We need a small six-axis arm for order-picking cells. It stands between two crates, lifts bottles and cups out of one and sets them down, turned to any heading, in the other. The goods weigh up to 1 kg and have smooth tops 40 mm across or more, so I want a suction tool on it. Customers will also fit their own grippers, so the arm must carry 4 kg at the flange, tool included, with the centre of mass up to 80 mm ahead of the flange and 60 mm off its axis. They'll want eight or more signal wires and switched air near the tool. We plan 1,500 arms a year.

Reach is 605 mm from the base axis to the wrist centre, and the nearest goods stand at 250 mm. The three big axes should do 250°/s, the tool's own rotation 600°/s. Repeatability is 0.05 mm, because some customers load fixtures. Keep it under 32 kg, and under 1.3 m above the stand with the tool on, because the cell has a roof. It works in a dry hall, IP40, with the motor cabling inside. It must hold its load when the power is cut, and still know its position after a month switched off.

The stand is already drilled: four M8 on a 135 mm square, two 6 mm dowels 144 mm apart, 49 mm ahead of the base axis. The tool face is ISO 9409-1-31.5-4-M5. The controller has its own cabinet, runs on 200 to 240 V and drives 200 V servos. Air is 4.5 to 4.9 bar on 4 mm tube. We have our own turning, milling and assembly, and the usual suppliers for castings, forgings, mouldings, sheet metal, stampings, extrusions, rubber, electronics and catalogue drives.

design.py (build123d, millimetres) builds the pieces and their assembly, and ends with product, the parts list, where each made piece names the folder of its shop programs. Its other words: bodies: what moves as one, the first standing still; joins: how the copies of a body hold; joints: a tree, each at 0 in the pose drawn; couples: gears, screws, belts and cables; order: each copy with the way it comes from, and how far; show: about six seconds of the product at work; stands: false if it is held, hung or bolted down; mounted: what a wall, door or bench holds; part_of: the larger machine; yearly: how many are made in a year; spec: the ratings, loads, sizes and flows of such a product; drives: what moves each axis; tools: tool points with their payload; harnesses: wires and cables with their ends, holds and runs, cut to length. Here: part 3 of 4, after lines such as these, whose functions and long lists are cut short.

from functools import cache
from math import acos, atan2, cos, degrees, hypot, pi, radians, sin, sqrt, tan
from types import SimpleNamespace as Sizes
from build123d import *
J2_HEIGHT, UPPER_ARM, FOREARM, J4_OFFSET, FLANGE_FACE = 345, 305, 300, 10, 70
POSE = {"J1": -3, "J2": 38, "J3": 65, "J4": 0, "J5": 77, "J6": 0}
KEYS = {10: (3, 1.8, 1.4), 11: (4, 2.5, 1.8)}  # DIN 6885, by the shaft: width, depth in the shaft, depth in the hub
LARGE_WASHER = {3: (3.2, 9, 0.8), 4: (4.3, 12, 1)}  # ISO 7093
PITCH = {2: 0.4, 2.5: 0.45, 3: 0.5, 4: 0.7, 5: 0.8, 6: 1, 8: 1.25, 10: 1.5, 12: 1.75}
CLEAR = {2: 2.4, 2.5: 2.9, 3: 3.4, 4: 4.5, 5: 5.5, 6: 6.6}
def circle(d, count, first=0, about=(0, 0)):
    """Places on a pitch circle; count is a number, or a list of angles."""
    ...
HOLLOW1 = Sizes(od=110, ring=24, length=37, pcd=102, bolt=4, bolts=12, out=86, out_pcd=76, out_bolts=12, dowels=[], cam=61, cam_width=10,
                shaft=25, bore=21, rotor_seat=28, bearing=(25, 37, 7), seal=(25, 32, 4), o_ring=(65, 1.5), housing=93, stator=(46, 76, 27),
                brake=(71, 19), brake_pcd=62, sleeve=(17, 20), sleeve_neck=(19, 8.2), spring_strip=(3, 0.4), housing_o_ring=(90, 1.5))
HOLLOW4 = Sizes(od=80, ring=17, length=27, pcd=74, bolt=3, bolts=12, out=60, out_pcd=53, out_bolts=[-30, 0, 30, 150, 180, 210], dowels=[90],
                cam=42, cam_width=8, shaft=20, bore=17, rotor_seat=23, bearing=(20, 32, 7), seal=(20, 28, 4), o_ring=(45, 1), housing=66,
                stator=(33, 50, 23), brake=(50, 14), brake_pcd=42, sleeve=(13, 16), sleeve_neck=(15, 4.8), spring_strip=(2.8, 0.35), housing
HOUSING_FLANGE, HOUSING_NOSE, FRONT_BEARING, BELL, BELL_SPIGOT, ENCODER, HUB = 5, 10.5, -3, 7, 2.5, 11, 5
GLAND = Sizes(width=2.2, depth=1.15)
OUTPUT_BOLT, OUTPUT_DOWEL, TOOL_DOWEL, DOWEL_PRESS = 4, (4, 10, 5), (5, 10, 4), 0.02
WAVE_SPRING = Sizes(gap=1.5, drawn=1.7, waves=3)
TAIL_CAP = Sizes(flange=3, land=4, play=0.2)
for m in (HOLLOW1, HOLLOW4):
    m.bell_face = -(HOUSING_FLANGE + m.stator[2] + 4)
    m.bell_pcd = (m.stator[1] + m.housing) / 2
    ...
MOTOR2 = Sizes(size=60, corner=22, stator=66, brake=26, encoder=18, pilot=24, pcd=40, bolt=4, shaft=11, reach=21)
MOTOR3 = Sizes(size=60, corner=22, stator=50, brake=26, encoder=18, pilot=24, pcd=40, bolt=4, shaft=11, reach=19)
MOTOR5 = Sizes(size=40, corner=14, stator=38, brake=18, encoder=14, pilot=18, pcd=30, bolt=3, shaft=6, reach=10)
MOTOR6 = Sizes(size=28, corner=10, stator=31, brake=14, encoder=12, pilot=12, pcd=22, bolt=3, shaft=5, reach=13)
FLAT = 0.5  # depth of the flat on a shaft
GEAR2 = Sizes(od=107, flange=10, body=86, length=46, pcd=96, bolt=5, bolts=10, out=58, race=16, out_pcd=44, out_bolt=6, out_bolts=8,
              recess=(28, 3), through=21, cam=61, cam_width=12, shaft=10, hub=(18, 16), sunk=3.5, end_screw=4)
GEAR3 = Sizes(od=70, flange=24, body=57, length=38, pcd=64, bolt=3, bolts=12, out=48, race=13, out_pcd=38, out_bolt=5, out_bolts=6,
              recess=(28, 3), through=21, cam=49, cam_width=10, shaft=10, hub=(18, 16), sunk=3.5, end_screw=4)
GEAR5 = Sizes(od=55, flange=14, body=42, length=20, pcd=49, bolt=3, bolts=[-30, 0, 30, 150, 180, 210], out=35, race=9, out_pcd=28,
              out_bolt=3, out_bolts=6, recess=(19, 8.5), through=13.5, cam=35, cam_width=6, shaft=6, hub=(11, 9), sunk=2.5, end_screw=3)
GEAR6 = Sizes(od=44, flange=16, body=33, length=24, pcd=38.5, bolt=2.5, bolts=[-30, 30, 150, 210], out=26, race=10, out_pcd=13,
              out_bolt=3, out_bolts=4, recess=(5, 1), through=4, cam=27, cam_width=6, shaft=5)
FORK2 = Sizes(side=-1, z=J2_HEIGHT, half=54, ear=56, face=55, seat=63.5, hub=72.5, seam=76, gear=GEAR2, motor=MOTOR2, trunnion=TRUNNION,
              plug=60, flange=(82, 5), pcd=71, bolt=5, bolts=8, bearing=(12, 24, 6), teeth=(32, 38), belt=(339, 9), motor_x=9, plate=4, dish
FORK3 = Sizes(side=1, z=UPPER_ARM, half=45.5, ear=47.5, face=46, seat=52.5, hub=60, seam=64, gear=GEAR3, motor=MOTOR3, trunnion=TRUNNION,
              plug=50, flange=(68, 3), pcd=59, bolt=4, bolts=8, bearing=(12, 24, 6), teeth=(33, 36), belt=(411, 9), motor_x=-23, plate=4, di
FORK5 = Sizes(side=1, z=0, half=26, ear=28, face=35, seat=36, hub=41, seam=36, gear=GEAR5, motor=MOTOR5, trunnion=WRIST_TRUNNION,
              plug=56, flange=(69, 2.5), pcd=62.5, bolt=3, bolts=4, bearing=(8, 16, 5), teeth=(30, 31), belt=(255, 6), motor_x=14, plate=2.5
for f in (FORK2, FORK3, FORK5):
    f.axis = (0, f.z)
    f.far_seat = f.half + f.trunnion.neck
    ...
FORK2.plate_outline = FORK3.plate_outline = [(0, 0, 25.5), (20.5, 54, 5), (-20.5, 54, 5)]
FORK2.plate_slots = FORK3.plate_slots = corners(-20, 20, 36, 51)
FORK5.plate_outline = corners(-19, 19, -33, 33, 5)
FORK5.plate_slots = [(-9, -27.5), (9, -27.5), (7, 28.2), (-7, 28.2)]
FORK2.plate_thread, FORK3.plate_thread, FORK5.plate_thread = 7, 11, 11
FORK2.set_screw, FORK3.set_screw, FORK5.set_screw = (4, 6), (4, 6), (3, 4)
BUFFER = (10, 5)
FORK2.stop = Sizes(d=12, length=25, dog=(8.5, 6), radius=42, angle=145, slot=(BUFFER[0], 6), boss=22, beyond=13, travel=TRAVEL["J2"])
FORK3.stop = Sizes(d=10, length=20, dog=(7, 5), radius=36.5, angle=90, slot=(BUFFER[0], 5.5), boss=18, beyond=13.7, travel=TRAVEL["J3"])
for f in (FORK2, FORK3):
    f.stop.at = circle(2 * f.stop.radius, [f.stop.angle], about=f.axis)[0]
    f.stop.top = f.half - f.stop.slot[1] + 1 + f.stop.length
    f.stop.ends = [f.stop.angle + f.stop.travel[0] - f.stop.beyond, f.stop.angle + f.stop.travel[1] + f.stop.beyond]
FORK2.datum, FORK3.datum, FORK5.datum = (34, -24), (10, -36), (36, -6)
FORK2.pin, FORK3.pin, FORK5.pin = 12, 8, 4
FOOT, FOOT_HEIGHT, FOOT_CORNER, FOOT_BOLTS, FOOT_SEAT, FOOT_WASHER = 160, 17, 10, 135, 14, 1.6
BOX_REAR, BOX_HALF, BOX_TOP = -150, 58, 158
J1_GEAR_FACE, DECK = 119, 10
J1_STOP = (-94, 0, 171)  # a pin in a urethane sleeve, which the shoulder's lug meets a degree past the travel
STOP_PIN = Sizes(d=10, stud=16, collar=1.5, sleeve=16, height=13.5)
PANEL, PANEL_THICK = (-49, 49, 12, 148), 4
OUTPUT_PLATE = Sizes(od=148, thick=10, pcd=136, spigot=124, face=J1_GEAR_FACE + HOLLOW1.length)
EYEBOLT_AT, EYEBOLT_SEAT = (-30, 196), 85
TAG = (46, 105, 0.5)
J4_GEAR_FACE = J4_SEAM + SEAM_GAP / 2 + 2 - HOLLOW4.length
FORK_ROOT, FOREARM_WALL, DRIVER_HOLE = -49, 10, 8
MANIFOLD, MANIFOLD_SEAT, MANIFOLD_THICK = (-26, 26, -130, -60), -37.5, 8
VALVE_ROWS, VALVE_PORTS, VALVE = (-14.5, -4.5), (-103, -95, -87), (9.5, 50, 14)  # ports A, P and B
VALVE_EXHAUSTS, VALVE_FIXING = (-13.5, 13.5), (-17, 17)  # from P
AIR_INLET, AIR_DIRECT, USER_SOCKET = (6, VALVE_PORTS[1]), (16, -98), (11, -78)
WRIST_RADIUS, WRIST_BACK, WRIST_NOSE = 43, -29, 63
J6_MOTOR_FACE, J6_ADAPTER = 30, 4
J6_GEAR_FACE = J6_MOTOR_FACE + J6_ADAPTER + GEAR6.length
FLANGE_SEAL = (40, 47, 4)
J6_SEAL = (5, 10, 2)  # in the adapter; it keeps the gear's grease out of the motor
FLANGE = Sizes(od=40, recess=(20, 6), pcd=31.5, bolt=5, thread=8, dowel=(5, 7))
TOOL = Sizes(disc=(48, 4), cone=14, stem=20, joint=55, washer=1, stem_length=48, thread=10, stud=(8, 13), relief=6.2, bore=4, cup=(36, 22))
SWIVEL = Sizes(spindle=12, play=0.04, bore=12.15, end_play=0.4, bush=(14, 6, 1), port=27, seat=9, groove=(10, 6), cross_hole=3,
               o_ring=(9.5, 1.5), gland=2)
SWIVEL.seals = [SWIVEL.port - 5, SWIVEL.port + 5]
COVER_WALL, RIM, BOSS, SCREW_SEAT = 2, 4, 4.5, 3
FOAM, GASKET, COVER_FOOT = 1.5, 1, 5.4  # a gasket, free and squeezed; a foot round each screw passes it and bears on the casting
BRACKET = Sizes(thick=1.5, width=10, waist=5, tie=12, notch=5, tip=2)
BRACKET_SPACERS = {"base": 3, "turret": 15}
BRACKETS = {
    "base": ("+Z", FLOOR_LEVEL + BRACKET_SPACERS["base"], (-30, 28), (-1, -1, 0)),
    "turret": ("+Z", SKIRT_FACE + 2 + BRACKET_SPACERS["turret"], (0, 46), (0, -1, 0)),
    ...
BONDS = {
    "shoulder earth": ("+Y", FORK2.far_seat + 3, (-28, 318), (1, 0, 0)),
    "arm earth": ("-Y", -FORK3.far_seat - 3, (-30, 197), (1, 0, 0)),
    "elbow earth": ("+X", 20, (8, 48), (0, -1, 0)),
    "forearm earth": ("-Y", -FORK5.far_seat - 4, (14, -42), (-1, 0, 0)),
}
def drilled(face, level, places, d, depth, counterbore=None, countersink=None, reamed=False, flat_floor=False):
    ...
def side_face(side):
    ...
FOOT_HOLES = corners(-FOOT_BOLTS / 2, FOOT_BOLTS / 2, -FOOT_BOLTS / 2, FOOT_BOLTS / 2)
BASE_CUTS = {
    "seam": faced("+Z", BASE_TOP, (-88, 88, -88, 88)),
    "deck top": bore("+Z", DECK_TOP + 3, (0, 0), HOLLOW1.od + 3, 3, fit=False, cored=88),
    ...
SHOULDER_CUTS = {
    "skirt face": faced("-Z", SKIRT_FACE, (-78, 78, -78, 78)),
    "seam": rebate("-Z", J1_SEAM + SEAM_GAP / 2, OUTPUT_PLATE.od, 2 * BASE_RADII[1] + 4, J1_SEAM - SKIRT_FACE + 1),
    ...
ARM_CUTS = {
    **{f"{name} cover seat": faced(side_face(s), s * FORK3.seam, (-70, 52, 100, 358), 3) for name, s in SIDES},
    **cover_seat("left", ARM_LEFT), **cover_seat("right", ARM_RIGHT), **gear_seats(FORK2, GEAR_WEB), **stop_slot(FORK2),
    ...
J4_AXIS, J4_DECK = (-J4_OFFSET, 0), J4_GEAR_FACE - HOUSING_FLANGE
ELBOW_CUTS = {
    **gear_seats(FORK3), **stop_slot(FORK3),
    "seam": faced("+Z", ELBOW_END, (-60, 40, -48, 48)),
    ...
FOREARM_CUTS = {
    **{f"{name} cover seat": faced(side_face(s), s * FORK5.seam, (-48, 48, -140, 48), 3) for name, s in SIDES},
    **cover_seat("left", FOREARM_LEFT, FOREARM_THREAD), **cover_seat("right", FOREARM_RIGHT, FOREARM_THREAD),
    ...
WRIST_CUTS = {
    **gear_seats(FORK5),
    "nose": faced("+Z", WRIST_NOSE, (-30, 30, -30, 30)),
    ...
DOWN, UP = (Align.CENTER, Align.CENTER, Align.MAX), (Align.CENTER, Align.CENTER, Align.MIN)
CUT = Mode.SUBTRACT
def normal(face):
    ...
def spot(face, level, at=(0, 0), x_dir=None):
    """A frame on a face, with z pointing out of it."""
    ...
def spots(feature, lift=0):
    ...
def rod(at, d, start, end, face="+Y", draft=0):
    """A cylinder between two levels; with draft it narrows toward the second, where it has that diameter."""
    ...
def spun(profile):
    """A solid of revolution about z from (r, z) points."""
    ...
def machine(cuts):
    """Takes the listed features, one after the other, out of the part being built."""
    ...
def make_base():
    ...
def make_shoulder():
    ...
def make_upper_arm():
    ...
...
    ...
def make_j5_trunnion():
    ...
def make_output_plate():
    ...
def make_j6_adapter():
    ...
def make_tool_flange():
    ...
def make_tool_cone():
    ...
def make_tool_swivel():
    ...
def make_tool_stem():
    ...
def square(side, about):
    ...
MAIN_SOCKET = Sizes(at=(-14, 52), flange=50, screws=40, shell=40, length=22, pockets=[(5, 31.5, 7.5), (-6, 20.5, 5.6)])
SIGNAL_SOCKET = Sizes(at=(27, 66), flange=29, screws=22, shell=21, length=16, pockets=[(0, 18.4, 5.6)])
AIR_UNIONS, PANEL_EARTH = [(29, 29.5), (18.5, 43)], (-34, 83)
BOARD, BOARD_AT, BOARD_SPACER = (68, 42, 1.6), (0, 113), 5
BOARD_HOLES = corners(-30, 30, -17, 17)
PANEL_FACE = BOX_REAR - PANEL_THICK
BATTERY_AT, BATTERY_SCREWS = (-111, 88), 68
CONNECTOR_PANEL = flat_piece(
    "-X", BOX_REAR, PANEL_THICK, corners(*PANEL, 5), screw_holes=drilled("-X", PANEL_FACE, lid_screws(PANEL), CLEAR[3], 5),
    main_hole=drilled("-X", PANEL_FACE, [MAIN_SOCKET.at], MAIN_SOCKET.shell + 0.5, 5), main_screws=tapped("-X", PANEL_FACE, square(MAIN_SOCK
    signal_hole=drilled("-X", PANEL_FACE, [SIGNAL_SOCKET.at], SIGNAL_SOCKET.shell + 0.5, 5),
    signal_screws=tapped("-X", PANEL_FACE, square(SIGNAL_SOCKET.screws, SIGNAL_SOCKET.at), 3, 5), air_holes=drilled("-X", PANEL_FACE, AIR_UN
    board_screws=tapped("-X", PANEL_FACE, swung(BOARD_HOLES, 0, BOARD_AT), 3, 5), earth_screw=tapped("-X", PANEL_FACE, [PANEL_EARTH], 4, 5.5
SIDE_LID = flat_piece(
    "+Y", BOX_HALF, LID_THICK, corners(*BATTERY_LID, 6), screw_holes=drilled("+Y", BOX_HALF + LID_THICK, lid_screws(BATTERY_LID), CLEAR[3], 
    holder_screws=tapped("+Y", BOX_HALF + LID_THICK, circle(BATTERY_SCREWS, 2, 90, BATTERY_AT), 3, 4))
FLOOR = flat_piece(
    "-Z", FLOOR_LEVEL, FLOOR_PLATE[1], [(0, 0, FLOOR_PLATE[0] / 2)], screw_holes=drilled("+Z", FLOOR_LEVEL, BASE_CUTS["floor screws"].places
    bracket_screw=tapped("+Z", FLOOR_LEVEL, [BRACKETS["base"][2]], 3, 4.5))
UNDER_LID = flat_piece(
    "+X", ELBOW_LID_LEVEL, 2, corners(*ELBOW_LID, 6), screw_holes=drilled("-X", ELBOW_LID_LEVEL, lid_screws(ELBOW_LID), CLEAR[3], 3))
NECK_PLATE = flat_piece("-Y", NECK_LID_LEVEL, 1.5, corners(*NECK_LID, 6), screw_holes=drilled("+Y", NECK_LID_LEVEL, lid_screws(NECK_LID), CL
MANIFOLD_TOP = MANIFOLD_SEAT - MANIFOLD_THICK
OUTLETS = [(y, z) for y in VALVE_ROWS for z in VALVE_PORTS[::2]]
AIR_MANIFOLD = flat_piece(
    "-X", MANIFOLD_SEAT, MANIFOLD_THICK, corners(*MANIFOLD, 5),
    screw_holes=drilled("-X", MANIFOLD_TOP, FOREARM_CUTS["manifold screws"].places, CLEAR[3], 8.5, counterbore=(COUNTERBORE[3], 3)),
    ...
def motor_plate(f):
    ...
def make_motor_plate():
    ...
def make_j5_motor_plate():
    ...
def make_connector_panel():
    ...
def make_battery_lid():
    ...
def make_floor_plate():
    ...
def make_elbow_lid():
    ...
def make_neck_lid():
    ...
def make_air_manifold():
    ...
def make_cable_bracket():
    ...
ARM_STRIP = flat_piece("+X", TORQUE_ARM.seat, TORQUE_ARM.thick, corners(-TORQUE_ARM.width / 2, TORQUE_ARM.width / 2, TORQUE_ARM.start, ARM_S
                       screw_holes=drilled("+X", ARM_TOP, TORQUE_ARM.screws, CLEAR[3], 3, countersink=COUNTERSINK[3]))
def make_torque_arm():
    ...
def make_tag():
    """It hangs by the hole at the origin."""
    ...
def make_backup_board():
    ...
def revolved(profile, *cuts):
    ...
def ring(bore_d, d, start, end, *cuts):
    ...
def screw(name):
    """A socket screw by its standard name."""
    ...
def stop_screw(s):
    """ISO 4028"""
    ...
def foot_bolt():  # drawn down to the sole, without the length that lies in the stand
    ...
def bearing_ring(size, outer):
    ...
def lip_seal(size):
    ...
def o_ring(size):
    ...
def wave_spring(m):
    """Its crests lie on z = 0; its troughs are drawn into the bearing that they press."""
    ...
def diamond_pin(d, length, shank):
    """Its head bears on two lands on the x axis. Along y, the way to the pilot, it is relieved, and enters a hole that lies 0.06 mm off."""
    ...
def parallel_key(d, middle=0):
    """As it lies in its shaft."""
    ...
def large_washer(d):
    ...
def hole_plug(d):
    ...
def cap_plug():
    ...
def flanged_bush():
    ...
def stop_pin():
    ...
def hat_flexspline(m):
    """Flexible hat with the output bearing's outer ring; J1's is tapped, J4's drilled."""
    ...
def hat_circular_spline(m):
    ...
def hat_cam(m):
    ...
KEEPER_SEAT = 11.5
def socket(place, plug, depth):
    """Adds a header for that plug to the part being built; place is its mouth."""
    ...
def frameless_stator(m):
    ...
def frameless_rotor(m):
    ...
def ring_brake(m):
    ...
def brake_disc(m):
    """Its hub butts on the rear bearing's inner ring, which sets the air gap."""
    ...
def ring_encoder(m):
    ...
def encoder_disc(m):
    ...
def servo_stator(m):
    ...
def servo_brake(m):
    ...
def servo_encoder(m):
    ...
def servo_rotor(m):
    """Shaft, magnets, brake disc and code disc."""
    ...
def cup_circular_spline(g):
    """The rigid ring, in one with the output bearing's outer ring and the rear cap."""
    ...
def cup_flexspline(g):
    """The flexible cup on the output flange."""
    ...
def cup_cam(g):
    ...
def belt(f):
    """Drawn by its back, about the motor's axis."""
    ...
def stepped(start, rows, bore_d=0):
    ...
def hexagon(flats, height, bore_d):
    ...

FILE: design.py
EYE = Sizes(height=17, radius=13, wire=3.2, hook=5.5, hook_wire=0.8, loop=5)  # JIS B 1168 M8, and the tag's hook
FITTING, EJECTOR, UNION = 11, 31, 15  # a fitting and the ejector above their seats, a union behind its own
BARB = Sizes(height=5.5, reach=10)  # of the elbow


def eyebolt():
    with BuildPart() as bolt:
        add(spun([(0, -15), (4, -15), (4, 0), (8, 0), (8, 3), (5, 6), (0, 6)]))
        with Locations(Pos(0, 0, EYE.height) * Rot(90, 0, 0)):
            Torus(EYE.radius, EYE.wire)
    return bolt.part


def tag_hook():
    """A wire S-hook, closed round the eyebolt."""
    with BuildPart() as hook:
        with BuildSketch():
            with Locations((-EYE.hook, 0)):
                Circle(EYE.hook_wire - 0.1)
        revolve(axis=Axis((-EYE.hook - EYE.loop, 0, 0), (0, 1, 0)), revolution_arc=245)
        with Locations(Rot(90, 0, 0)):
            Torus(EYE.hook, EYE.hook_wire)
    return hook.part


def receptacle(s):
    with BuildPart() as body:
        with BuildSketch():
            RectangleRounded(s.flange, s.flange, 3)
            with Locations(*square(s.screws, (0, 0))):
                Circle(CLEAR[3] / 2, mode=CUT)
        extrude(amount=3)
        add(rod((0, 0), s.shell, -10, s.length, "+Z"))
        add(rod((0, 0), s.shell - 4, 6, s.length, "+Z"), mode=CUT)
        with Locations(*[(*p, 6) for k in (0.3, 0.6) for p in circle(k * s.shell, round(k * s.shell * 0.85))]):
            Cylinder(0.5, 7, align=UP)
        for y, width, height in s.pockets:
            with Locations((0, y, -10)):
                Box(width, height, 6.5, align=UP, mode=CUT)
    return body.part


USER_HEADER = (spot("-Z", -MANIFOLD_THICK - 6), "JST PHD 2x5")


def user_socket():
    """Screwed in from behind, and locked by a ring nut."""
    with BuildPart() as body:
        add(stepped(-MANIFOLD_THICK - 1.5, [(15, -MANIFOLD_THICK), (12, 12)]))
        add(rod((0, 0), 9, 5, 12, "+Z"), mode=CUT)
        socket(*USER_HEADER, 5)
    return body.part


VALVE_SOCKET = (Pos(0, 3.2 - VALVE[1] / 2, VALVE[2] + 1), "JST GH 3")


def valve():
    """With P open to the port that feeds the tool, and the other port to its exhaust."""
    ports = [z - VALVE_PORTS[1] for z in VALVE_PORTS]
    with BuildPart() as body:
        Box(*VALVE, align=UP)
        machine({"ports": drilled("-Z", 0, [(0, y) for y in (*ports, *VALVE_EXHAUSTS)], 2.5, 6),
                 "feed": drilled("+Y", 10, [(0, 6)], 4, 12), "vent": drilled("+Y", -6, [(0, 6)], 4, 9),
                 "screws": drilled("+Z", VALVE[2], [(0, y) for y in VALVE_FIXING], CLEAR[2], VALVE[2], counterbore=(4.2, 2))})
        socket(*VALVE_SOCKET, 2)
    return body.part


BATTERY_SOCKET = (Pos(10, 33, 9), "JST PH 2")
CELLS = [Pos(x, 25.15, 9.15) * Rot(90, 0, 0) for x in (-8, 8)]


def battery_holder():
    with BuildPart() as holder:
        Box(34, 76, 3, align=UP)
        Box(34, 56, 11.5, align=UP)
        with Locations(*CELLS):
            Cylinder(7.17, 50.3, align=UP, mode=CUT)
        machine({"screws": drilled("+Z", 3, circle(BATTERY_SCREWS, 2, 90), CLEAR[3], 3)})
        socket(*BATTERY_SOCKET, 7)
    return holder.part


def cup_bellows():
    r = TOOL.thread / 2
    return revolved([(2, -8), (r, -8), (r, 0), (11, 0), (14, 3), (14, 5), (11, 8), (14.5, 11), (14.5, 13), (11, 16), (9, 16), (12.5, 12), (9, 8), (11, 4), (2, 4)])


def cup_lip():
    r, end = TOOL.cup[0] / 2, TOOL.cup[1]
    return revolved([(9, 16), (13, 16), (r, end - 2), (r, end), (r - 1.5, end), (9, 17.5)])


def fitting(top):
    return revolved([(1.25, -3), *steps(-3, [(5, 0), (8, top - 3), (6, top - 1.5), (8, top)]), (2.05, top), (2.05, top - 9), (1.25, top - 9)])


def barb_elbow():
    with BuildPart() as elbow:
        add([stepped(-3, [(5, 0), (7, BARB.height + 3.5)]), rod((0, BARB.height), 3, 0, BARB.reach, "+X")])
        add([rod((0, 0), 2.2, -3, BARB.height + 1.5, "+Z"), rod((0, BARB.height), 1.8, 0, BARB.reach, "+X")], mode=CUT)
    return elbow.part


def union():
    return revolved([(2.05, -UNION), (4, -UNION), (4, 0), (6, 0), (6, 4), (4, 4), (4, FITTING), (2.05, FITTING)])


BASE = Rot(0, 0, -90)
SHOULDER = BASE * Rot(0, 0, POSE["J1"])
ARM = SHOULDER * Pos(0, 0, J2_HEIGHT) * Rot(0, POSE["J2"], 0)
ELBOW = ARM * Pos(0, 0, UPPER_ARM) * Rot(0, POSE["J3"], 0)
FORE = ELBOW * Pos(-J4_OFFSET, 0, FOREARM) * Rot(0, 0, POSE["J4"])
WRIST = FORE * Rot(0, POSE["J5"], 0)
HAND = WRIST * Pos(0, 0, FLANGE_FACE) * Rot(0, 0, POSE["J6"])
J1, J1_OUT = BASE * Pos(0, 0, J1_GEAR_FACE), SHOULDER * Pos(0, 0, J1_GEAR_FACE)
J4, J4_OUT = ELBOW * Pos(*J4_AXIS, J4_GEAR_FACE) * Rot(0, 0, 180), FORE * Pos(0, 0, J4_GEAR_FACE - FOREARM)
J6, J6_MOTOR = WRIST * Pos(0, 0, J6_GEAR_FACE), WRIST * Pos(0, 0, J6_MOTOR_FACE)


def up(z):
    return Pos(0, 0, z)


def mounts(f, outer, inner):
    """The frames of a fork joint; z points outward, y from the motor to the joint.

    The motor pulley has its flange on the outer side and the gear pulley on the inner side, so the belt meets none on its way in.
    """
    near, far = side_face(f.side), side_face(-f.side)
    x = Vector(-sin(radians(f.lean)), 0, cos(radians(f.lean))).cross(normal(near))
    axis, motor = outer * spot(near, 0, f.axis, x), outer * spot(near, 0, f.motor_at, x)
    support = outer * spot(far, -f.side * f.half, f.axis)
    return Sizes(axis=axis, output=axis * up(f.face), gear=inner * spot(near, f.side * f.face), motor=motor * up(f.seat), driven=axis * up(f.pulley_face),
                 driver=motor * up(f.pulley_face + f.pulley_width) * Rot(180, 0, 0), trunnion=support, bearing=support * up(-f.trunnion.bearing[2]),
                 belt=motor * up(f.pulley_face + 1.1), washer=axis * spot("-Z", f.washer_seat), cap=inner * spot(far, f.side * f.cap))


J2, J3, J5 = mounts(FORK2, SHOULDER, ARM), mounts(FORK3, ARM, ELBOW), mounts(FORK5, FORE, WRIST)
TIES = {name: link * spot(*BRACKETS[name]) for name, link in zip(BRACKETS, (BASE, SHOULDER, SHOULDER, ARM, ARM, ELBOW, FORE, FORE))}
LUGS = {name: link * spot(*BONDS[name]) for name, link in zip(BONDS, (SHOULDER, ARM, ELBOW, FORE))}
MAIN, SIGNAL = (BASE * spot("-X", PANEL_FACE, s.at) for s in (MAIN_SOCKET, SIGNAL_SOCKET))

UNIONS = [BASE * spot("-X", PANEL_FACE, at) for at in AIR_UNIONS]
PCB, BATTERY = BASE * spot("+X", BOX_REAR + BOARD_SPACER, BOARD_AT), BASE * spot("-Y", BOX_HALF, BATTERY_AT)
EARTH = BASE * spot("+X", BOX_REAR, PANEL_EARTH)
VALVES = [FORE * spot("+X", MANIFOLD_SEAT, (y, VALVE_PORTS[1])) for y in VALVE_ROWS]
INLETS = [FORE * spot("+X", MANIFOLD_SEAT, at) for at in (AIR_INLET, AIR_DIRECT)]
OUTLET = FORE * spot("-X", MANIFOLD_TOP, OUTLETS[1], (0, -1, -1))
SLEEVE = WRIST * up(FLANGE_FACE)
PORT = SLEEVE * spot("+X", SWIVEL.seat, (0, SWIVEL.port))
BELL_EARTHS = {j: frame * spot("-Z", m.brake_face, m.earth_at, (-1, 0, 0)) for j, frame, m in (("J1", J1, HOLLOW1), ("J4", J4, HOLLOW4))}
USER = FORE * spot("-X", MANIFOLD_TOP, USER_SOCKET)
EYES = [SHOULDER * spot(side_face(s), s * EYEBOLT_SEAT, EYEBOLT_AT) for s in (1, -1)]
TAG_HOOKS = [SHOULDER * Pos(EYEBOLT_AT[0] - EYE.radius, s * (EYEBOLT_SEAT + EYE.height), EYEBOLT_AT[1] + EYE.wire + EYE.hook_wire - EYE.hook) for s in (1, -1)]
TAGS = [hook * spot("+X", -EYE.hook - EYE.loop - TAG[2] / 2, (0, -EYE.loop - 0.75)) for hook in TAG_HOOKS]


def on(frame, feature, lift=0):
    """A place over each hole of a feature."""
    return [frame * place for place in spots(feature, lift)]


def around(frame, d, count, z, first=0):
    return [frame * Pos(x, y, z) for x, y in circle(d, count, first)]


def on_flat(frame, d, z):
    """The place of a 4 mm set screw that bears on a shaft's flat."""
    return frame * spot("+X", d / 2 - FLAT + 4, (0, z))


def pulley_screws(f, frames):
    """The set screws of both pulleys; each bears on a key or a flat."""
    found = []
    for frame, p in ((frames.driver, pulley(f, driven=False)), (frames.driven, pulley(f, driven=True))):
        proud = KEYS[p.bore][0] - KEYS[p.bore][1] if p.keyway else -FLAT
        found.append(frame * spot("+X", p.bore / 2 + proud + f.set_screw[1], (0, p.screw_at)))
    return found


def buffers(f, inner):
    return [inner * spot(side_face(-f.side), -f.side * (f.half - f.stop.slot[1]), at) for at in circle(2 * f.stop.radius, f.stop.ends)]


def shaft_seals(m, housing, output):
    return housing * up(HOUSING_NOSE - m.seal[2]), output * spot("-Z", m.length + m.seal[2])


def copies(piece, places):
    return [place * piece for place in places]


if __name__ == "__main__":
    assembly = Compound(children=[
        BASE * make_base(),  # Base-1
        SHOULDER * make_shoulder(),  # Shoulder-1
        ARM * make_upper_arm(),  # Upper arm-1
        ELBOW * make_elbow(),  # Elbow-1
        FORE * make_forearm(),  # Forearm-1
        WRIST * make_wrist(),  # Wrist-1
        SHOULDER * make_shoulder_cover_left(),  # Shoulder cover left-1
        SHOULDER * make_shoulder_gasket_left(),  # Shoulder gasket left-1
        SHOULDER * make_shoulder_cover_right(),  # Shoulder cover right-1
        SHOULDER * make_shoulder_gasket_right(),  # Shoulder gasket right-1
        *copies(screw("ISO4762 M3x8"), on(SHOULDER, SHOULDER_CUTS["left cover screws"], GASKET + SCREW_SEAT)),  # Shoulder screw left
        *copies(screw("ISO4762 M3x8"), on(SHOULDER, SHOULDER_CUTS["right cover screws"], GASKET + SCREW_SEAT)),  # Shoulder screw right
        ARM * make_arm_cover_left(),  # Arm cover left-1
        ARM * make_arm_gasket_left(),  # Arm gasket left-1
        ARM * make_arm_cover_right(),  # Arm cover right-1
        ARM * make_arm_gasket_right(),  # Arm gasket right-1
        *copies(screw("ISO4762 M3x8"), on(ARM, ARM_CUTS["left cover screws"], GASKET + SCREW_SEAT)),  # Arm screw left
        *copies(screw("ISO4762 M3x8"), on(ARM, ARM_CUTS["right cover screws"], GASKET + SCREW_SEAT)),  # Arm screw right
        FORE * make_forearm_cover_left(),  # Forearm cover left-1
        FORE * make_forearm_gasket_left(),  # Forearm gasket left-1
        FORE * make_forearm_cover_right(),  # Forearm cover right-1
        FORE * make_forearm_gasket_right(),  # Forearm gasket right-1
        *copies(screw("ISO4762 M3x8"), on(FORE, FOREARM_CUTS["left cover screws"], GASKET + SCREW_SEAT)),  # Forearm screw left
        *copies(screw("ISO4762 M3x8"), on(FORE, FOREARM_CUTS["right cover screws"], GASKET + SCREW_SEAT)),  # Forearm screw right
        WRIST * make_wrist_cap(),  # Wrist cap-1
        *copies(screw("ISO4762 M3x8"), on(WRIST, WRIST_CUTS["cap screws"], SCREW_SEAT)),  # Cap screw

        J1 * make_j1_motor_housing(),  # J1 motor housing-1
        J1 * make_j1_end_bell(),  # J1 end bell-1
        J1 * make_j1_rotor_shaft(),  # J1 rotor shaft-1
        J1 * frameless_stator(HOLLOW1),  # J1 stator-1
        J1 * frameless_rotor(HOLLOW1),  # J1 rotor-1
        *copies(bearing_ring(HOLLOW1.bearing, True), (J1 * up(FRONT_BEARING), J1 * up(HOLLOW1.rear_bearing))),  # J1 bearing outer
        *copies(bearing_ring(HOLLOW1.bearing, False), (J1 * up(FRONT_BEARING), J1 * up(HOLLOW1.rear_bearing))),  # J1 bearing inner
        J1 * up(FRONT_BEARING + HOLLOW1.bearing[2] + WAVE_SPRING.gap) * wave_spring(HOLLOW1),  # J1 wave spring-1
        *copies(lip_seal(HOLLOW1.seal), shaft_seals(HOLLOW1, J1, J1_OUT)),  # J1 shaft seal
        J1_OUT * up(HOLLOW1.length - HOLLOW1.o_ring[1] / 4) * o_ring(HOLLOW1.o_ring),  # J1 O-ring-1
        J1 * up(HOLLOW1.housing_o_ring[1] / 2 - GLAND.depth) * o_ring(HOLLOW1.housing_o_ring),  # J1 housing O-ring-1
        *copies(screw("ISO4762 M3x12"), on(J1, end_bell(HOLLOW1).cuts["screw holes"])),  # J1 bell screw
        J1 * ring_brake(HOLLOW1),  # J1 brake-1
        J1 * brake_disc(HOLLOW1),  # J1 brake disc-1
        *copies(screw("ISO4762 M3x12"), on(J1, end_bell(HOLLOW1).cuts["brake screws"], 7)),  # J1 brake screw
        J1 * ring_encoder(HOLLOW1),  # J1 encoder-1
        J1 * encoder_disc(HOLLOW1),  # J1 code disc-1
        J1 * make_j1_tail_cap(),  # J1 tail cap-1
        *copies(screw("ISO4762 M3x20"), around(J1 * Rot(180, 0, 0), HOLLOW1.brake_pcd, 2, TAIL_CAP.flange - HOLLOW1.encoder_back, 90)),  # J1 encoder screw
        J1 * hat_cam(HOLLOW1),  # J1 wave generator-1
        J1 * hat_flexspline(HOLLOW1),  # J1 flexspline-1
        J1_OUT * hat_circular_spline(HOLLOW1),  # J1 circular spline-1
        *copies(screw("ISO4026 M3x4"), [on_flat(J1, HOLLOW1.shaft, z) for z in HOLLOW1.set_screws]),  # J1 set screw
        *copies(screw("ISO4762 M3x16"), on(J1, motor_housing(HOLLOW1).cuts["keeper threads"], KEEPER_SEAT)),  # J1 keeper screw
        BELL_EARTHS["J1"] * ring(3.2, 7, 0, 0.5),  # J1 earth washer-1
        BELL_EARTHS["J1"] * up(0.5) * screw("ISO7380 M3x6"),  # J1 earth screw-1
        J1_OUT * make_j1_cable_sleeve(),  # J1 cable sleeve-1
        SHOULDER * make_output_plate(),  # Output plate-1
        *copies(screw("ISO4762 M4x16"), on(SHOULDER, TURRET_PLATE.cuts["gear holes"], -4.5)),  # J1 output screw
        *copies(screw("ISO4762 M5x20"), on(SHOULDER, SHOULDER_CUTS["plate screws"], OUTPUT_PLATE.thick + 2)),  # Shoulder bolt
        *copies(screw("ISO4762 M4x25"), around(J1 * Rot(180, 0, 0), HOLLOW1.pcd, HOLLOW1.bolts, HOUSING_FLANGE + DECK)),  # J1 gear screw

        J2.gear * cup_circular_spline(GEAR2),  # J2 circular spline-1
        J2.output * cup_flexspline(GEAR2),  # J2 flexspline-1
        J2.output * cup_cam(GEAR2),  # J2 wave generator-1
        *copies(screw("ISO4762 M5x20"), on(ARM, ARM_CUTS["gear screws"], GEAR2.flange)),  # J2 gear screw
        J2.axis * make_j2_carrier(),  # J2 carrier-1
        *copies(screw("ISO4762 M6x16"), on(J2.axis, carrier(FORK2).cuts["output holes"], -GEAR2.out_bolt - 0.5)),  # J2 output screw
        *copies(screw("ISO4762 M5x12"), on(J2.axis, carrier(FORK2).cuts["flange holes"])),  # J2 carrier screw
        J2.axis * make_j2_input_shaft(),  # J2 input shaft-1
        *copies(parallel_key(GEAR2.shaft), [J2.axis * up(z) for z in FORK2.keys]),  # J2 key
        J2.washer * large_washer(GEAR2.end_screw),  # J2 cam washer-1
        J2.washer * up(LARGE_WASHER[GEAR2.end_screw][2]) * screw("ISO7380 M4x10"),  # J2 cam screw-1
        J2.cap * cap_plug(),  # J2 gear plug-1
        *copies(bearing_ring(FORK2.bearing, True), (J2.axis * up(FORK2.inner_bearing), J2.axis * up(FORK2.outer_bearing))),  # J2 bearing outer
        *copies(bearing_ring(FORK2.bearing, False), (J2.axis * up(FORK2.inner_bearing), J2.axis * up(FORK2.outer_bearing))),  # J2 bearing inner
        J2.motor * servo_stator(MOTOR2),  # J2 stator-1
        J2.motor * servo_rotor(MOTOR2),  # J2 rotor-1
        J2.motor * servo_brake(MOTOR2),  # J2 brake-1
        J2.motor * servo_encoder(MOTOR2),  # J2 encoder-1
        *copies(screw("ISO10642 M4x12"), on(J2.motor, motor_plate(FORK2).cuts["motor holes"])),  # J2 motor screw
        *copies(screw("ISO4762 M4x10"), on(SHOULDER, SHOULDER_CUTS["motor plate screws"], FORK2.plate)),  # J2 plate screw
        J2.driver * make_j2_motor_pulley(),  # J2 motor pulley-1
        J2.driven * make_j2_gear_pulley(),  # J2 gear pulley-1
        *copies(screw("ISO4026 M4x6"), pulley_screws(FORK2, J2)),  # J2 set screw
        J2.belt * belt(FORK2),  # J2 belt-1
        J2.bearing * bearing_ring(FORK2.trunnion.bearing, True),  # J2 support outer-1
        J2.bearing * bearing_ring(FORK2.trunnion.bearing, False),  # J2 support inner-1
        *copies(screw("ISO4762 M4x8"), on(SHOULDER, SHOULDER_CUTS["trunnion screws"], FORK2.trunnion.flange[1])),  # J2 trunnion screw

        J3.gear * cup_circular_spline(GEAR3),  # J3 circular spline-1
        J3.output * cup_flexspline(GEAR3),  # J3 flexspline-1
        J3.output * cup_cam(GEAR3),  # J3 wave generator-1
        *copies(screw("ISO4762 M3x30"), on(ELBOW, ELBOW_CUTS["gear screws"], GEAR3.flange)),  # J3 gear screw
        J3.axis * make_j3_carrier(),  # J3 carrier-1
        *copies(screw("ISO4762 M5x12"), on(J3.axis, carrier(FORK3).cuts["output holes"], -GEAR3.out_bolt - 0.5)),  # J3 output screw
        *copies(screw("ISO4762 M4x8"), on(J3.axis, carrier(FORK3).cuts["flange holes"])),  # J3 carrier screw
        J3.axis * make_j3_input_shaft(),  # J3 input shaft-1
        *copies(parallel_key(GEAR3.shaft), [J3.axis * up(z) for z in FORK3.keys]),  # J3 key
        J3.washer * large_washer(GEAR3.end_screw),  # J3 cam washer-1
        J3.washer * up(LARGE_WASHER[GEAR3.end_screw][2]) * screw("ISO7380 M4x10"),  # J3 cam screw-1
        J3.cap * cap_plug(),  # J3 gear plug-1
        *copies(bearing_ring(FORK3.bearing, True), (J3.axis * up(FORK3.inner_bearing), J3.axis * up(FORK3.outer_bearing))),  # J3 bearing outer
        *copies(bearing_ring(FORK3.bearing, False), (J3.axis * up(FORK3.inner_bearing), J3.axis * up(FORK3.outer_bearing))),  # J3 bearing inner
        J3.motor * servo_stator(MOTOR3),  # J3 stator-1
        J3.motor * servo_rotor(MOTOR3),  # J3 rotor-1
        J3.motor * servo_brake(MOTOR3),  # J3 brake-1
        J3.motor * servo_encoder(MOTOR3),  # J3 encoder-1
        *copies(screw("ISO10642 M4x12"), on(J3.motor, motor_plate(FORK3).cuts["motor holes"])),  # J3 motor screw
        *copies(screw("ISO4762 M4x10"), on(ARM, ARM_CUTS["motor plate screws"], FORK3.plate)),  # J3 plate screw
        J3.driver * make_j3_motor_pulley(),  # J3 motor pulley-1
        J3.driven * make_j3_gear_pulley(),  # J3 gear pulley-1
        *copies(screw("ISO4026 M4x6"), pulley_screws(FORK3, J3)),  # J3 set screw
        J3.belt * belt(FORK3),  # J3 belt-1
        J3.bearing * bearing_ring(FORK3.trunnion.bearing, True),  # J3 support outer-1
        J3.bearing * bearing_ring(FORK3.trunnion.bearing, False),  # J3 support inner-1
        *copies(screw("ISO4762 M4x8"), on(ARM, ARM_CUTS["trunnion screws"], FORK3.trunnion.flange[1])),  # J3 trunnion screw

        *copies(make_motor_plate(), (J2.motor, J3.motor)),  # Motor plate
        *copies(make_trunnion(), (J2.trunnion, J3.trunnion)),  # Trunnion
        on(SHOULDER, SHOULDER_CUTS["stop screw"])[0] * stop_screw(FORK2.stop),  # J2 stop-1
        on(ARM, ARM_CUTS["stop screw"])[0] * stop_screw(FORK3.stop),  # J3 stop-1
        *copies(stepped(0, [BUFFER]), buffers(FORK2, ARM) + buffers(FORK3, ELBOW)),  # Stop buffer

        J4 * make_j4_motor_housing(),  # J4 motor housing-1
        J4 * make_j4_end_bell(),  # J4 end bell-1
        J4 * make_j4_rotor_shaft(),  # J4 rotor shaft-1
        J4 * frameless_stator(HOLLOW4),  # J4 stator-1
        J4 * frameless_rotor(HOLLOW4),  # J4 rotor-1
        *copies(bearing_ring(HOLLOW4.bearing, True), (J4 * up(FRONT_BEARING), J4 * up(HOLLOW4.rear_bearing))),  # J4 bearing outer
        *copies(bearing_ring(HOLLOW4.bearing, False), (J4 * up(FRONT_BEARING), J4 * up(HOLLOW4.rear_bearing))),  # J4 bearing inner
        J4 * up(FRONT_BEARING + HOLLOW4.bearing[2] + WAVE_SPRING.gap) * wave_spring(HOLLOW4),  # J4 wave spring-1
        *copies(lip_seal(HOLLOW4.seal), shaft_seals(HOLLOW4, J4, J4_OUT)),  # J4 shaft seal
        J4_OUT * up(HOLLOW4.length - HOLLOW4.o_ring[1] / 4) * o_ring(HOLLOW4.o_ring),  # J4 O-ring-1
        J4 * up(HOLLOW4.housing_o_ring[1] / 2 - GLAND.depth) * o_ring(HOLLOW4.housing_o_ring),  # J4 housing O-ring-1
        *copies(screw("ISO4762 M3x12"), on(J4, end_bell(HOLLOW4).cuts["screw holes"])),  # J4 bell screw
        J4 * ring_brake(HOLLOW4),  # J4 brake-1
        J4 * brake_disc(HOLLOW4),  # J4 brake disc-1
        *copies(screw("ISO4762 M3x12"), on(J4, end_bell(HOLLOW4).cuts["brake screws"], 7)),  # J4 brake screw
        J4 * ring_encoder(HOLLOW4),  # J4 encoder-1
        J4 * encoder_disc(HOLLOW4),  # J4 code disc-1
        J4 * make_j4_tail_cap(),  # J4 tail cap-1
        *copies(screw("ISO4762 M3x20"), around(J4 * Rot(180, 0, 0), HOLLOW4.brake_pcd, 2, TAIL_CAP.flange - HOLLOW4.encoder_back, 90)),  # J4 encoder screw
        J4 * hat_cam(HOLLOW4),  # J4 wave generator-1
        J4 * hat_flexspline(HOLLOW4),  # J4 flexspline-1
        J4_OUT * hat_circular_spline(HOLLOW4),  # J4 circular spline-1
        *copies(screw("ISO4026 M3x4"), [on_flat(J4, HOLLOW4.shaft, z) for z in HOLLOW4.set_screws]),  # J4 set screw
        *copies(screw("ISO4762 M3x16"), on(J4, motor_housing(HOLLOW4).cuts["keeper threads"], KEEPER_SEAT)),  # J4 keeper screw
        BELL_EARTHS["J4"] * ring(3.2, 7, 0, 0.5),  # J4 earth washer-1
        BELL_EARTHS["J4"] * up(0.5) * screw("ISO7380 M3x6"),  # J4 earth screw-1
        J4_OUT * make_j4_cable_sleeve(),  # J4 cable sleeve-1
        *copies(screw("ISO4762 M3x30"), around(J4, HOLLOW4.pcd, HOLLOW4.bolts, HOLLOW4.ring)),  # J4 gear screw
        *copies(screw("ISO4762 M4x16"), on(FORE, FOREARM_CUTS["output screw seats"], -2)),  # J4 output screw
        on(FORE, FOREARM_CUTS["dowel hole"], -OUTPUT_DOWEL[2])[0] * diamond_pin(*OUTPUT_DOWEL),  # J4 dowel-1
        *copies(hole_plug(DRIVER_HOLE), on(FORE, FOREARM_CUTS["driver holes"], -2)),  # Hole plug

        J5.gear * cup_circular_spline(GEAR5),  # J5 circular spline-1
        J5.output * cup_flexspline(GEAR5),  # J5 flexspline-1
        J5.output * cup_cam(GEAR5),  # J5 wave generator-1
        *copies(screw("ISO4762 M3x20"), on(WRIST, WRIST_CUTS["gear screws"], GEAR5.flange)),  # J5 gear screw
        J5.axis * make_j5_carrier(),  # J5 carrier-1
        *copies(screw("ISO10642 M3x10"), on(J5.axis, carrier(FORK5).cuts["output holes"])),  # J5 output screw
        *copies(screw("ISO4762 M3x10"), on(J5.axis, carrier(FORK5).cuts["flange holes"])),  # J5 carrier screw
        J5.axis * make_j5_input_shaft(),  # J5 input shaft-1
        J5.washer * large_washer(GEAR5.end_screw),  # J5 cam washer-1
        J5.washer * up(LARGE_WASHER[GEAR5.end_screw][2]) * screw("ISO7380 M3x6"),  # J5 cam screw-1
        J5.cap * cap_plug(),  # J5 gear plug-1
        *copies(bearing_ring(FORK5.bearing, True), (J5.axis * up(FORK5.inner_bearing), J5.axis * up(FORK5.outer_bearing))),  # J5 bearing outer
        *copies(bearing_ring(FORK5.bearing, False), (J5.axis * up(FORK5.inner_bearing), J5.axis * up(FORK5.outer_bearing))),  # J5 bearing inner
        J5.motor * servo_stator(MOTOR5),  # J5 stator-1
        J5.motor * servo_rotor(MOTOR5),  # J5 rotor-1
        J5.motor * servo_brake(MOTOR5),  # J5 brake-1
        J5.motor * servo_encoder(MOTOR5),  # J5 encoder-1
        *copies(screw("ISO10642 M3x8"), on(J5.motor, motor_plate(FORK5).cuts["motor holes"])),  # J5 motor screw
        *copies(screw("ISO4762 M3x8"), on(FORE, FOREARM_CUTS["motor plate screws"], FORK5.plate)),  # J5 plate screw
        J5.driver * make_j5_motor_pulley(),  # J5 motor pulley-1
        J5.driven * make_j5_gear_pulley(),  # J5 gear pulley-1
        *copies(screw("ISO4026 M3x4"), pulley_screws(FORK5, J5)),  # J5 set screw
        J5.belt * belt(FORK5),  # J5 belt-1
        J5.bearing * bearing_ring(FORK5.trunnion.bearing, True),  # J5 support outer-1
        J5.bearing * bearing_ring(FORK5.trunnion.bearing, False),  # J5 support inner-1
        *copies(screw("ISO7380 M3x6"), on(FORE, FOREARM_CUTS["trunnion screws"], FORK5.trunnion.flange[1])),  # J5 trunnion screw
        J5.motor * make_j5_motor_plate(),  # J5 motor plate-1
        J5.trunnion * make_j5_trunnion(),  # J5 trunnion-1

        J6_MOTOR * servo_stator(MOTOR6),  # J6 stator-1
        J6_MOTOR * servo_rotor(MOTOR6),  # J6 rotor-1
        J6_MOTOR * servo_brake(MOTOR6),  # J6 brake-1
        J6_MOTOR * servo_encoder(MOTOR6),  # J6 encoder-1
        J6 * cup_circular_spline(GEAR6),  # J6 circular spline-1
        J6 * cup_flexspline(GEAR6),  # J6 flexspline-1
        J6 * cup_cam(GEAR6),  # J6 wave generator-1
        WRIST * make_j6_adapter(),  # J6 adapter-1
        WRIST * up(ADAPTER_TOP - J6_SEAL[2]) * lip_seal(J6_SEAL),  # J6 shaft seal-1
        *copies(screw("ISO10642 M3x10"), on(WRIST, ADAPTER.cuts["motor holes"])),  # J6 motor screw
        *copies(screw("ISO4762 M2.5x25"), on(WRIST, ADAPTER.cuts["gear holes"], GEAR6.flange)),  # J6 gear screw
        WRIST * up(WRIST_NOSE - FLANGE_SEAL[2]) * lip_seal(FLANGE_SEAL),  # Flange seal-1
        HAND * make_tool_flange(),  # Tool flange-1
        *copies(screw("ISO4762 M3x10"), on(HAND, TOOL_FLANGE.cuts["gear holes"], -3.2)),  # Flange screw
        on(WRIST, WRIST_CUTS["grease plug"], -0.7)[0] * screw("ISO4026 M3x4"),  # Grease plug-1

        HAND * make_tool_cone(),  # Tool cone-1
        HAND * make_tool_stem(),  # Tool stem-1
        SLEEVE * make_tool_swivel(),  # Tool swivel-1
        *copies(flanged_bush(), [SLEEVE * spot(face, z) for face, z in zip(("-Z", "+Z"), SWIVEL_ENDS)]),  # Swivel bush
        *copies(o_ring(SWIVEL.o_ring), [HAND * up(z) for z in SWIVEL.seals]),  # Swivel O-ring
        WRIST * make_torque_arm(),  # Torque arm-1
        *copies(screw("ISO10642 M3x5"), on(WRIST, ARM_STRIP.cuts["screw holes"])),  # Torque arm screw
        HAND * spot("-Z", TOOL_DOWEL[2], (FLANGE.pcd / 2, 0), (0, 1, 0)) * diamond_pin(*TOOL_DOWEL),  # Tool dowel-1
        *copies(screw("ISO7380 M5x10"), on(HAND, TOOL_FLANGE.cuts["tool threads"], TOOL.disc[1])),  # Tool screw
        HAND * ring(13, TOOL.stem, TOOL.joint, STEM_TOP),  # Stem washer-1
        HAND * up(STEM_END) * cup_bellows(),  # Cup bellows-1
        HAND * up(STEM_END) * cup_lip(),  # Cup lip-1
        PORT * fitting(EJECTOR),  # Ejector-1

        FORE * make_air_manifold(),  # Air manifold-1
        *copies(screw("ISO4762 M3x10"), on(FORE, AIR_MANIFOLD.cuts["screw holes"], -3)),  # Manifold screw
        on(FORE, AIR_MANIFOLD.cuts["gallery plug"])[0] * screw("ISO4026 M3x4"),  # Gallery plug-1
        *copies(valve(), VALVES),  # Valve
        *copies(screw("ISO4762 M2x16"), on(FORE, AIR_MANIFOLD.cuts["valve screws"], VALVE[2] - 2)),  # Valve screw
        OUTLET * barb_elbow(),  # Air elbow-1
        *copies(stepped(-3, [(5, 0), (7, 5)]), [FORE * spot("-X", MANIFOLD_TOP, at) for at in (OUTLETS[0], *OUTLETS[2:])]),  # Port plug
        FORE * spot("-X", MANIFOLD_TOP, AIR_DIRECT) * stepped(-3, [(5, 0), (7, 2.5), (3, 4), ((3.6, 2.6), 7)], 1.8),  # Air outlet-1
        *copies(fitting(FITTING), INLETS),  # Air inlet
        *copies(ring(1.8, 3, -4, 0), on(FORE, AIR_MANIFOLD.cuts["exhausts"])),  # Silencer
        USER * user_socket(),  # User socket-1
        USER * ring(12, 15, 0, 3),  # Socket nut-1

        BASE * make_connector_panel(),  # Connector panel-1
        *copies(screw("ISO4762 M3x8"), on(BASE, CONNECTOR_PANEL.cuts["screw holes"])),  # Panel screw
        MAIN * receptacle(MAIN_SOCKET),  # Main receptacle-1
        SIGNAL * receptacle(SIGNAL_SOCKET),  # Signal receptacle-1
        *copies(screw("ISO4762 M3x6"), on(BASE, CONNECTOR_PANEL.cuts["main screws"], 3) + on(BASE, CONNECTOR_PANEL.cuts["signal screws"], 3)),  # Receptacle screw
        *copies(union(), UNIONS),  # Air union
        *copies(hexagon(13, 4, 8), [u * up(-PANEL_THICK - 4) for u in UNIONS]),  # Union nut
        on(BASE, CONNECTOR_PANEL.cuts["earth screw"])[0] * screw("ISO7380 M4x10"),  # Earth stud-1
        EARTH * up(0.8) * hexagon(7, 3.2, 4),  # Earth nut-1
        on(BASE, BASE_CUTS["earth screw"], 0.8)[0] * screw("ISO7380 M4x6"),  # Foot earth screw-1
        *copies(ring(4.3, 9, 0, 0.8), [EARTH, *on(BASE, BASE_CUTS["earth screw"])]),  # Earth washer
        PCB * make_backup_board(),  # Backup board-1
        *copies(ring(3.2, 6, -BOARD_SPACER, 0), [PCB * Pos(*at) for at in BOARD_HOLES]),  # Board spacer
        *copies(screw("ISO4762 M3x10"), [PCB * Pos(*at, BOARD[2]) for at in BOARD_HOLES]),  # Board screw
        BASE * make_battery_lid(),  # Battery lid-1
        *copies(screw("ISO7380 M3x8"), on(BASE, SIDE_LID.cuts["screw holes"])),  # Battery lid screw
        BATTERY * battery_holder(),  # Battery holder-1

        *copies(stepped(0, [(14.3, 49.1), (5.1, 50.3)]), [BATTERY * at for at in CELLS]),  # Cell
        *copies(screw("ISO4762 M3x6"), around(BATTERY, BATTERY_SCREWS, 2, 3, 90)),  # Holder screw
        BASE * make_floor_plate(),  # Floor plate-1
        *copies(screw("ISO7380 M3x8"), on(BASE, BASE_CUTS["floor screws"], FLOOR.thick)),  # Floor screw
        BASE * Pos(J1_STOP) * stop_pin(),  # J1 stop-1
        BASE * Pos(J1_STOP) * ring(STOP_PIN.d - 0.2, STOP_PIN.sleeve, STOP_PIN.collar, STOP_PIN.height),  # J1 buffer-1
        *copies(foot_bolt(), [BASE * Pos(*at, FOOT_SEAT + FOOT_WASHER) for at in FOOT_HOLES]),  # Foot bolt
        *copies(ring(8.4, 16, 0, FOOT_WASHER), [BASE * Pos(*at, FOOT_SEAT) for at in FOOT_HOLES]),  # Foot washer

        ELBOW * make_elbow_lid(),  # Elbow lid-1
        *copies(screw("ISO7380 M3x8"), on(ELBOW, ELBOW_CUTS["lid screws"], UNDER_LID.thick)),  # Elbow lid screw
        ARM * make_neck_lid(),  # Neck lid-1
        *copies(screw("ISO7380 M3x6"), on(ARM, ARM_CUTS["lid screws"], NECK_PLATE.thick)),  # Neck lid screw
        *copies(make_cable_bracket(), TIES.values()),  # Cable bracket
        *copies(screw("ISO7380 M3x6"), [TIES[name] * up(BRACKET.thick) for name in TIES if name not in BRACKET_SPACERS]),  # Bracket screw
        TIES["base"] * ring(3.2, 8, -BRACKET_SPACERS["base"], 0),  # Base spacer-1
        TIES["base"] * up(BRACKET.thick) * screw("ISO7380 M3x8"),  # Base bracket screw-1
        TIES["turret"] * ring(3.2, 8, -BRACKET_SPACERS["turret"], 0),  # Turret spacer-1
        TIES["turret"] * up(BRACKET.thick) * screw("ISO7380 M3x25"),  # Turret bracket screw-1
        *copies(ring(3.2, 7, 0, 0.5), LUGS.values()),  # Link earth washer
        *copies(screw("ISO7380 M3x5"), [place * up(0.5) for place in LUGS.values()]),  # Link earth screw
        *copies(screw("ISO4026 M4x6"), on(SHOULDER, SHOULDER_CUTS["service threads"], -3.3)),  # Blanking screw
        *copies(eyebolt(), EYES),  # Eyebolt
        *copies(tag_hook(), TAG_HOOKS),  # Tag hook
        *copies(make_tag(), TAGS),  # Tag
    ])

# ================================================================ The product
WHITE = "#ecece8"
# The castings are hardened to T6; the holes of the locking pins need it.
WHITE_CASTING, BLACK_CASTING = ("aluminium A356", f"{WHITE} paint"), ("aluminium A356", "black paint")
WHITE_ABS, BLACK_ABS = ("ABS", f"{WHITE} plastic"), ("ABS", "black plastic")
WHITE_SHEET, WHITE_MILLED = ("aluminium 5052-H32", f"{WHITE} paint"), ("aluminium 6061-T6", f"{WHITE} paint")
ALUMINIUM, ANODISED, BLACK_ANODISED = (("aluminium 6061-T6", finish) for finish in ("aluminium", "anodised aluminium", "#161616 anodised"))
STEEL, PLATED = ("steel C45", "blackened steel"), ("mild steel S235", "zinc steel")
BLACK_SHEET = ("mild steel S235", "blackened steel")
ACETAL, SPONGE, YELLOW_FILM, LAMINATE = ("acetal (POM)", "white plastic"), ("foam", "grey rubber"), ("PP", "#d6d28c plastic"), ("FR4", "green plastic")
SERVO = "built-in AC servo motor {} W 200 V, {} N m, 6000 rpm, {} mm frame, with 24 V spring brake of {} N m and absolute encoder"
MOTORS = {"J1": "frameless AC servo motor 400 W 200 V, 1.27 N m, 6000 rpm, 76 mm", "J2": SERVO.format(400, 1.27, 60, 1.2), "J3": SERVO.format(200, 0.64, 60, 0.5),
          "J4": "frameless AC servo motor 100 W 200 V, 0.32 N m, 6000 rpm, 50 mm", "J5": SERVO.format(50, 0.16, 40, 0.13),
          "J6": SERVO.format(30, 0.095, 28, 0.1) + " with 120 ohm bus terminator"}
GEARS = {joint: f"strain wave reducer, size {size}, {ratio}:1, {kind}, with crossed-roller bearing and seal" for joint, size, ratio, kind in (
    ("J1", 25, 80, "hollow hat"), ("J2", 25, 100, "cup"), ("J3", 20, 100, "cup"), ("J4", 17, 80, "hollow hat"), ("J5", 14, 100, "short cup"), ("J6", 11, 50, "cup"))}
BRAKES = {"J1": "spring-applied ring brake 1.3 N m, 24 V 8 W", "J4": "spring-applied ring brake 0.32 N m, 24 V 5 W"}
ENCODERS = {joint: f"absolute multi-turn ring encoder 5 V, RS-485, bore {m.shaft}" for joint, m in (("J1", HOLLOW1), ("J4", HOLLOW4))}


def made(folder, stuff, **more):
    return {"folder": folder, "material": stuff[0], "finish": stuff[1], **more}


def bought(name, grams, finish="steel", **more):
    return {"bought": name, "grams": grams, "finish": finish, **more}


def standard(name):
    return {"bought": name, "finish": "blackened steel"}


def threads(places, d, z, length):
    return [{"male": False, "d": d, "pitch": PITCH[d], "from": [x, y, z], "to": [x, y, z + length]} for x, y in places]


def output_threads(g):
    return threads(circle(g.out_pcd, g.out_bolts), g.out_bolt, 0, 1 - g.race)


def hub_thread(m, k):
    return [{"male": False, "d": 3, "pitch": PITCH[3], "from": [m.shaft / 2 + 4.4, 0, m.set_screws[k]], "to": [m.shaft / 2, 0, m.set_screws[k]]}]


def stud(d, start, end):
    return [{"male": True, "d": d, "pitch": PITCH[d], "from": [0, 0, start], "to": [0, 0, end]}]


def stop_thread(s):
    return stud(s.d, 0, s.dog[1] - s.length)


GEAR_PLUG = bought("flat sealing plug for a 14 mm hole", 0.4, "black rubber", material="rubber NBR")

# Screws of drives, set screws and stops go in with thread-locker, the gallery plug and the tool's stem with thread sealant.
# Each piece: the body that each of its copies moves with, and what it is.
PIECES = {
    # Links and covers
    "Base": (["base"], made("base", WHITE_CASTING)),
    "Shoulder": (["shoulder"], made("shoulder", WHITE_CASTING)),
    "Upper arm": (["upper arm"], made("upper_arm", WHITE_CASTING)),
    "Elbow": (["elbow"], made("elbow", WHITE_CASTING)),
    "Forearm": (["forearm"], made("forearm", WHITE_CASTING)),
    "Wrist": (["wrist"], made("wrist", BLACK_CASTING)),
    "Shoulder cover left": (["shoulder"], made("shoulder_cover_left", WHITE_ABS)),
    "Shoulder gasket left": (["shoulder"], made("shoulder_gasket_left", SPONGE)),
    "Shoulder cover right": (["shoulder"], made("shoulder_cover_right", WHITE_ABS)),
    "Shoulder gasket right": (["shoulder"], made("shoulder_gasket_right", SPONGE)),
    "Shoulder screw left": (["shoulder"] * 3, standard("ISO4762 M3x8")),
    "Shoulder screw right": (["shoulder"] * 6, standard("ISO4762 M3x8")),
    "Arm cover left": (["upper arm"], made("arm_cover_left", WHITE_ABS)),
    "Arm gasket left": (["upper arm"], made("arm_gasket_left", SPONGE)),
    "Arm cover right": (["upper arm"], made("arm_cover_right", WHITE_ABS)),
    "Arm gasket right": (["upper arm"], made("arm_gasket_right", SPONGE)),
    "Arm screw left": (["upper arm"] * 6, standard("ISO4762 M3x8")),
    "Arm screw right": (["upper arm"] * 6, standard("ISO4762 M3x8")),
    "Forearm cover left": (["forearm"], made("forearm_cover_left", WHITE_ABS)),
    "Forearm gasket left": (["forearm"], made("forearm_gasket_left", SPONGE)),
    "Forearm cover right": (["forearm"], made("forearm_cover_right", WHITE_ABS)),
    "Forearm gasket right": (["forearm"], made("forearm_gasket_right", SPONGE)),
    "Forearm screw left": (["forearm"] * 5, standard("ISO4762 M3x8")),
    "Forearm screw right": (["forearm"] * 5, standard("ISO4762 M3x8")),
    "Wrist cap": (["wrist"], made("wrist_cap", BLACK_ABS)),
    "Cap screw": (["wrist"] * 2, standard("ISO4762 M3x8")),
    # J1 drive
    "J1 motor housing": (["base"], made("j1_motor_housing", ALUMINIUM)),
    "J1 end bell": (["base"], made("j1_end_bell", ALUMINIUM)),
    "J1 rotor shaft": (["J1 rotor"], made("j1_rotor_shaft", STEEL)),
    "J1 stator": (["base"], bought(MOTORS["J1"], 400, "copper")),
    "J1 rotor": (["J1 rotor"], bought(MOTORS["J1"], 130)),
    "J1 bearing outer": (["base"] * 2, {"bought": "BEARING 6805"}),
    "J1 bearing inner": (["J1 rotor"] * 2, {"bought": "BEARING 6805"}),
    "J1 wave spring": (["base"], bought("bearing preload wave spring for a 37 mm bore, 3 mm free, 60 N at 1.5 mm", 1, material="spring steel", flexible=True)),
    "J1 shaft seal": (["base", "shoulder"], bought("shaft seal 25 x 32 x 4", 2, "black rubber", material="rubber NBR")),
    "J1 O-ring": (["shoulder"], {"bought": "ORING 65x1.5", "material": "rubber NBR"}),
    "J1 housing O-ring": (["base"], {"bought": "ORING 90x1.5", "material": "rubber NBR"}),
    "J1 bell screw": (["base"] * 4, standard("ISO4762 M3x12")),
    "J1 brake": (["base"], bought(BRAKES["J1"], 360, "zinc steel", threads=threads(circle(HOLLOW1.brake_pcd, 2, 90), 3, HOLLOW1.encoder_face, 6.5))),
    "J1 brake disc": (["J1 rotor"], bought(BRAKES["J1"], 40, threads=hub_thread(HOLLOW1, 1))),
    "J1 brake screw": (["base"] * 3, standard("ISO4762 M3x12")),
    "J1 encoder": (["base"], bought(ENCODERS["J1"], 35, "black plastic")),
    "J1 code disc": (["J1 rotor"], bought(ENCODERS["J1"], 15, "aluminium", threads=hub_thread(HOLLOW1, 2))),
    "J1 tail cap": (["base"], made("j1_tail_cap", ALUMINIUM)),
    "J1 encoder screw": (["base"] * 2, standard("ISO4762 M3x20")),
    "J1 wave generator": (["J1 rotor"], bought(GEARS["J1"], 170, threads=hub_thread(HOLLOW1, 0))),
    "J1 flexspline": (["base"], bought(GEARS["J1"], 640, threads=threads(circle(HOLLOW1.pcd, HOLLOW1.bolts), 4, 0, 14))),
    "J1 circular spline": (["shoulder"], bought(GEARS["J1"], 590, threads=threads(circle(HOLLOW1.out_pcd, HOLLOW1.out_bolts), OUTPUT_BOLT, HOLLOW1.length, -10))),
    "J1 set screw": (["J1 rotor"] * 3, standard("ISO4026 M3x4")),
    "J1 keeper screw": (["base"] * 2, standard("ISO4762 M3x16")),
    "J1 earth washer": (["base"], {"bought": "ISO7089 M3", "finish": "brass"}),
    "J1 earth screw": (["base"], standard("ISO7380 M3x6")),
    "J1 cable sleeve": (["shoulder"], made("j1_cable_sleeve", ACETAL)),
    "Output plate": (["shoulder"], made("output_plate", ALUMINIUM)),
    "J1 output screw": (["shoulder"] * 12, standard("ISO4762 M4x16")),
    "Shoulder bolt": (["shoulder"] * 8, standard("ISO4762 M5x20")),
    "J1 gear screw": (["base"] * 12, standard("ISO4762 M4x25")),
    # J2 drive
    "J2 circular spline": (["upper arm"], bought(GEARS["J2"], 1000)),
    "J2 flexspline": (["shoulder"], bought(GEARS["J2"], 350, threads=output_threads(GEAR2))),
    "J2 wave generator": (["J2 input"], bought(GEARS["J2"], 150)),
    "J2 gear screw": (["upper arm"] * 10, standard("ISO4762 M5x20")),
    "J2 carrier": (["shoulder"], made("j2_carrier", STEEL)),
    "J2 output screw": (["shoulder"] * 8, standard("ISO4762 M6x16")),
    "J2 carrier screw": (["shoulder"] * 8, standard("ISO4762 M5x12")),
    "J2 input shaft": (["J2 input"], made("j2_input_shaft", STEEL)),
    "J2 key": (["J2 input"] * 2, bought("parallel key DIN 6885 A 3 x 3 x 10", 0.7)),
    "J2 cam washer": (["J2 input"], bought("large washer ISO 7093 for M4", 0.8)),
    "J2 cam screw": (["J2 input"], standard("ISO7380 M4x10")),
    "J2 gear plug": (["upper arm"], GEAR_PLUG),
    "J2 bearing outer": (["shoulder"] * 2, bought("ball bearing 6901 2RS, 12 x 24 x 6", 7)),
    "J2 bearing inner": (["J2 input"] * 2, bought("ball bearing 6901 2RS, 12 x 24 x 6", 4)),
    "J2 stator": (["shoulder"], bought(MOTORS["J2"], 900, "black paint", threads=threads(circle(MOTOR2.pcd, 4, 45), MOTOR2.bolt, 0, -2.5 * MOTOR2.bolt))),
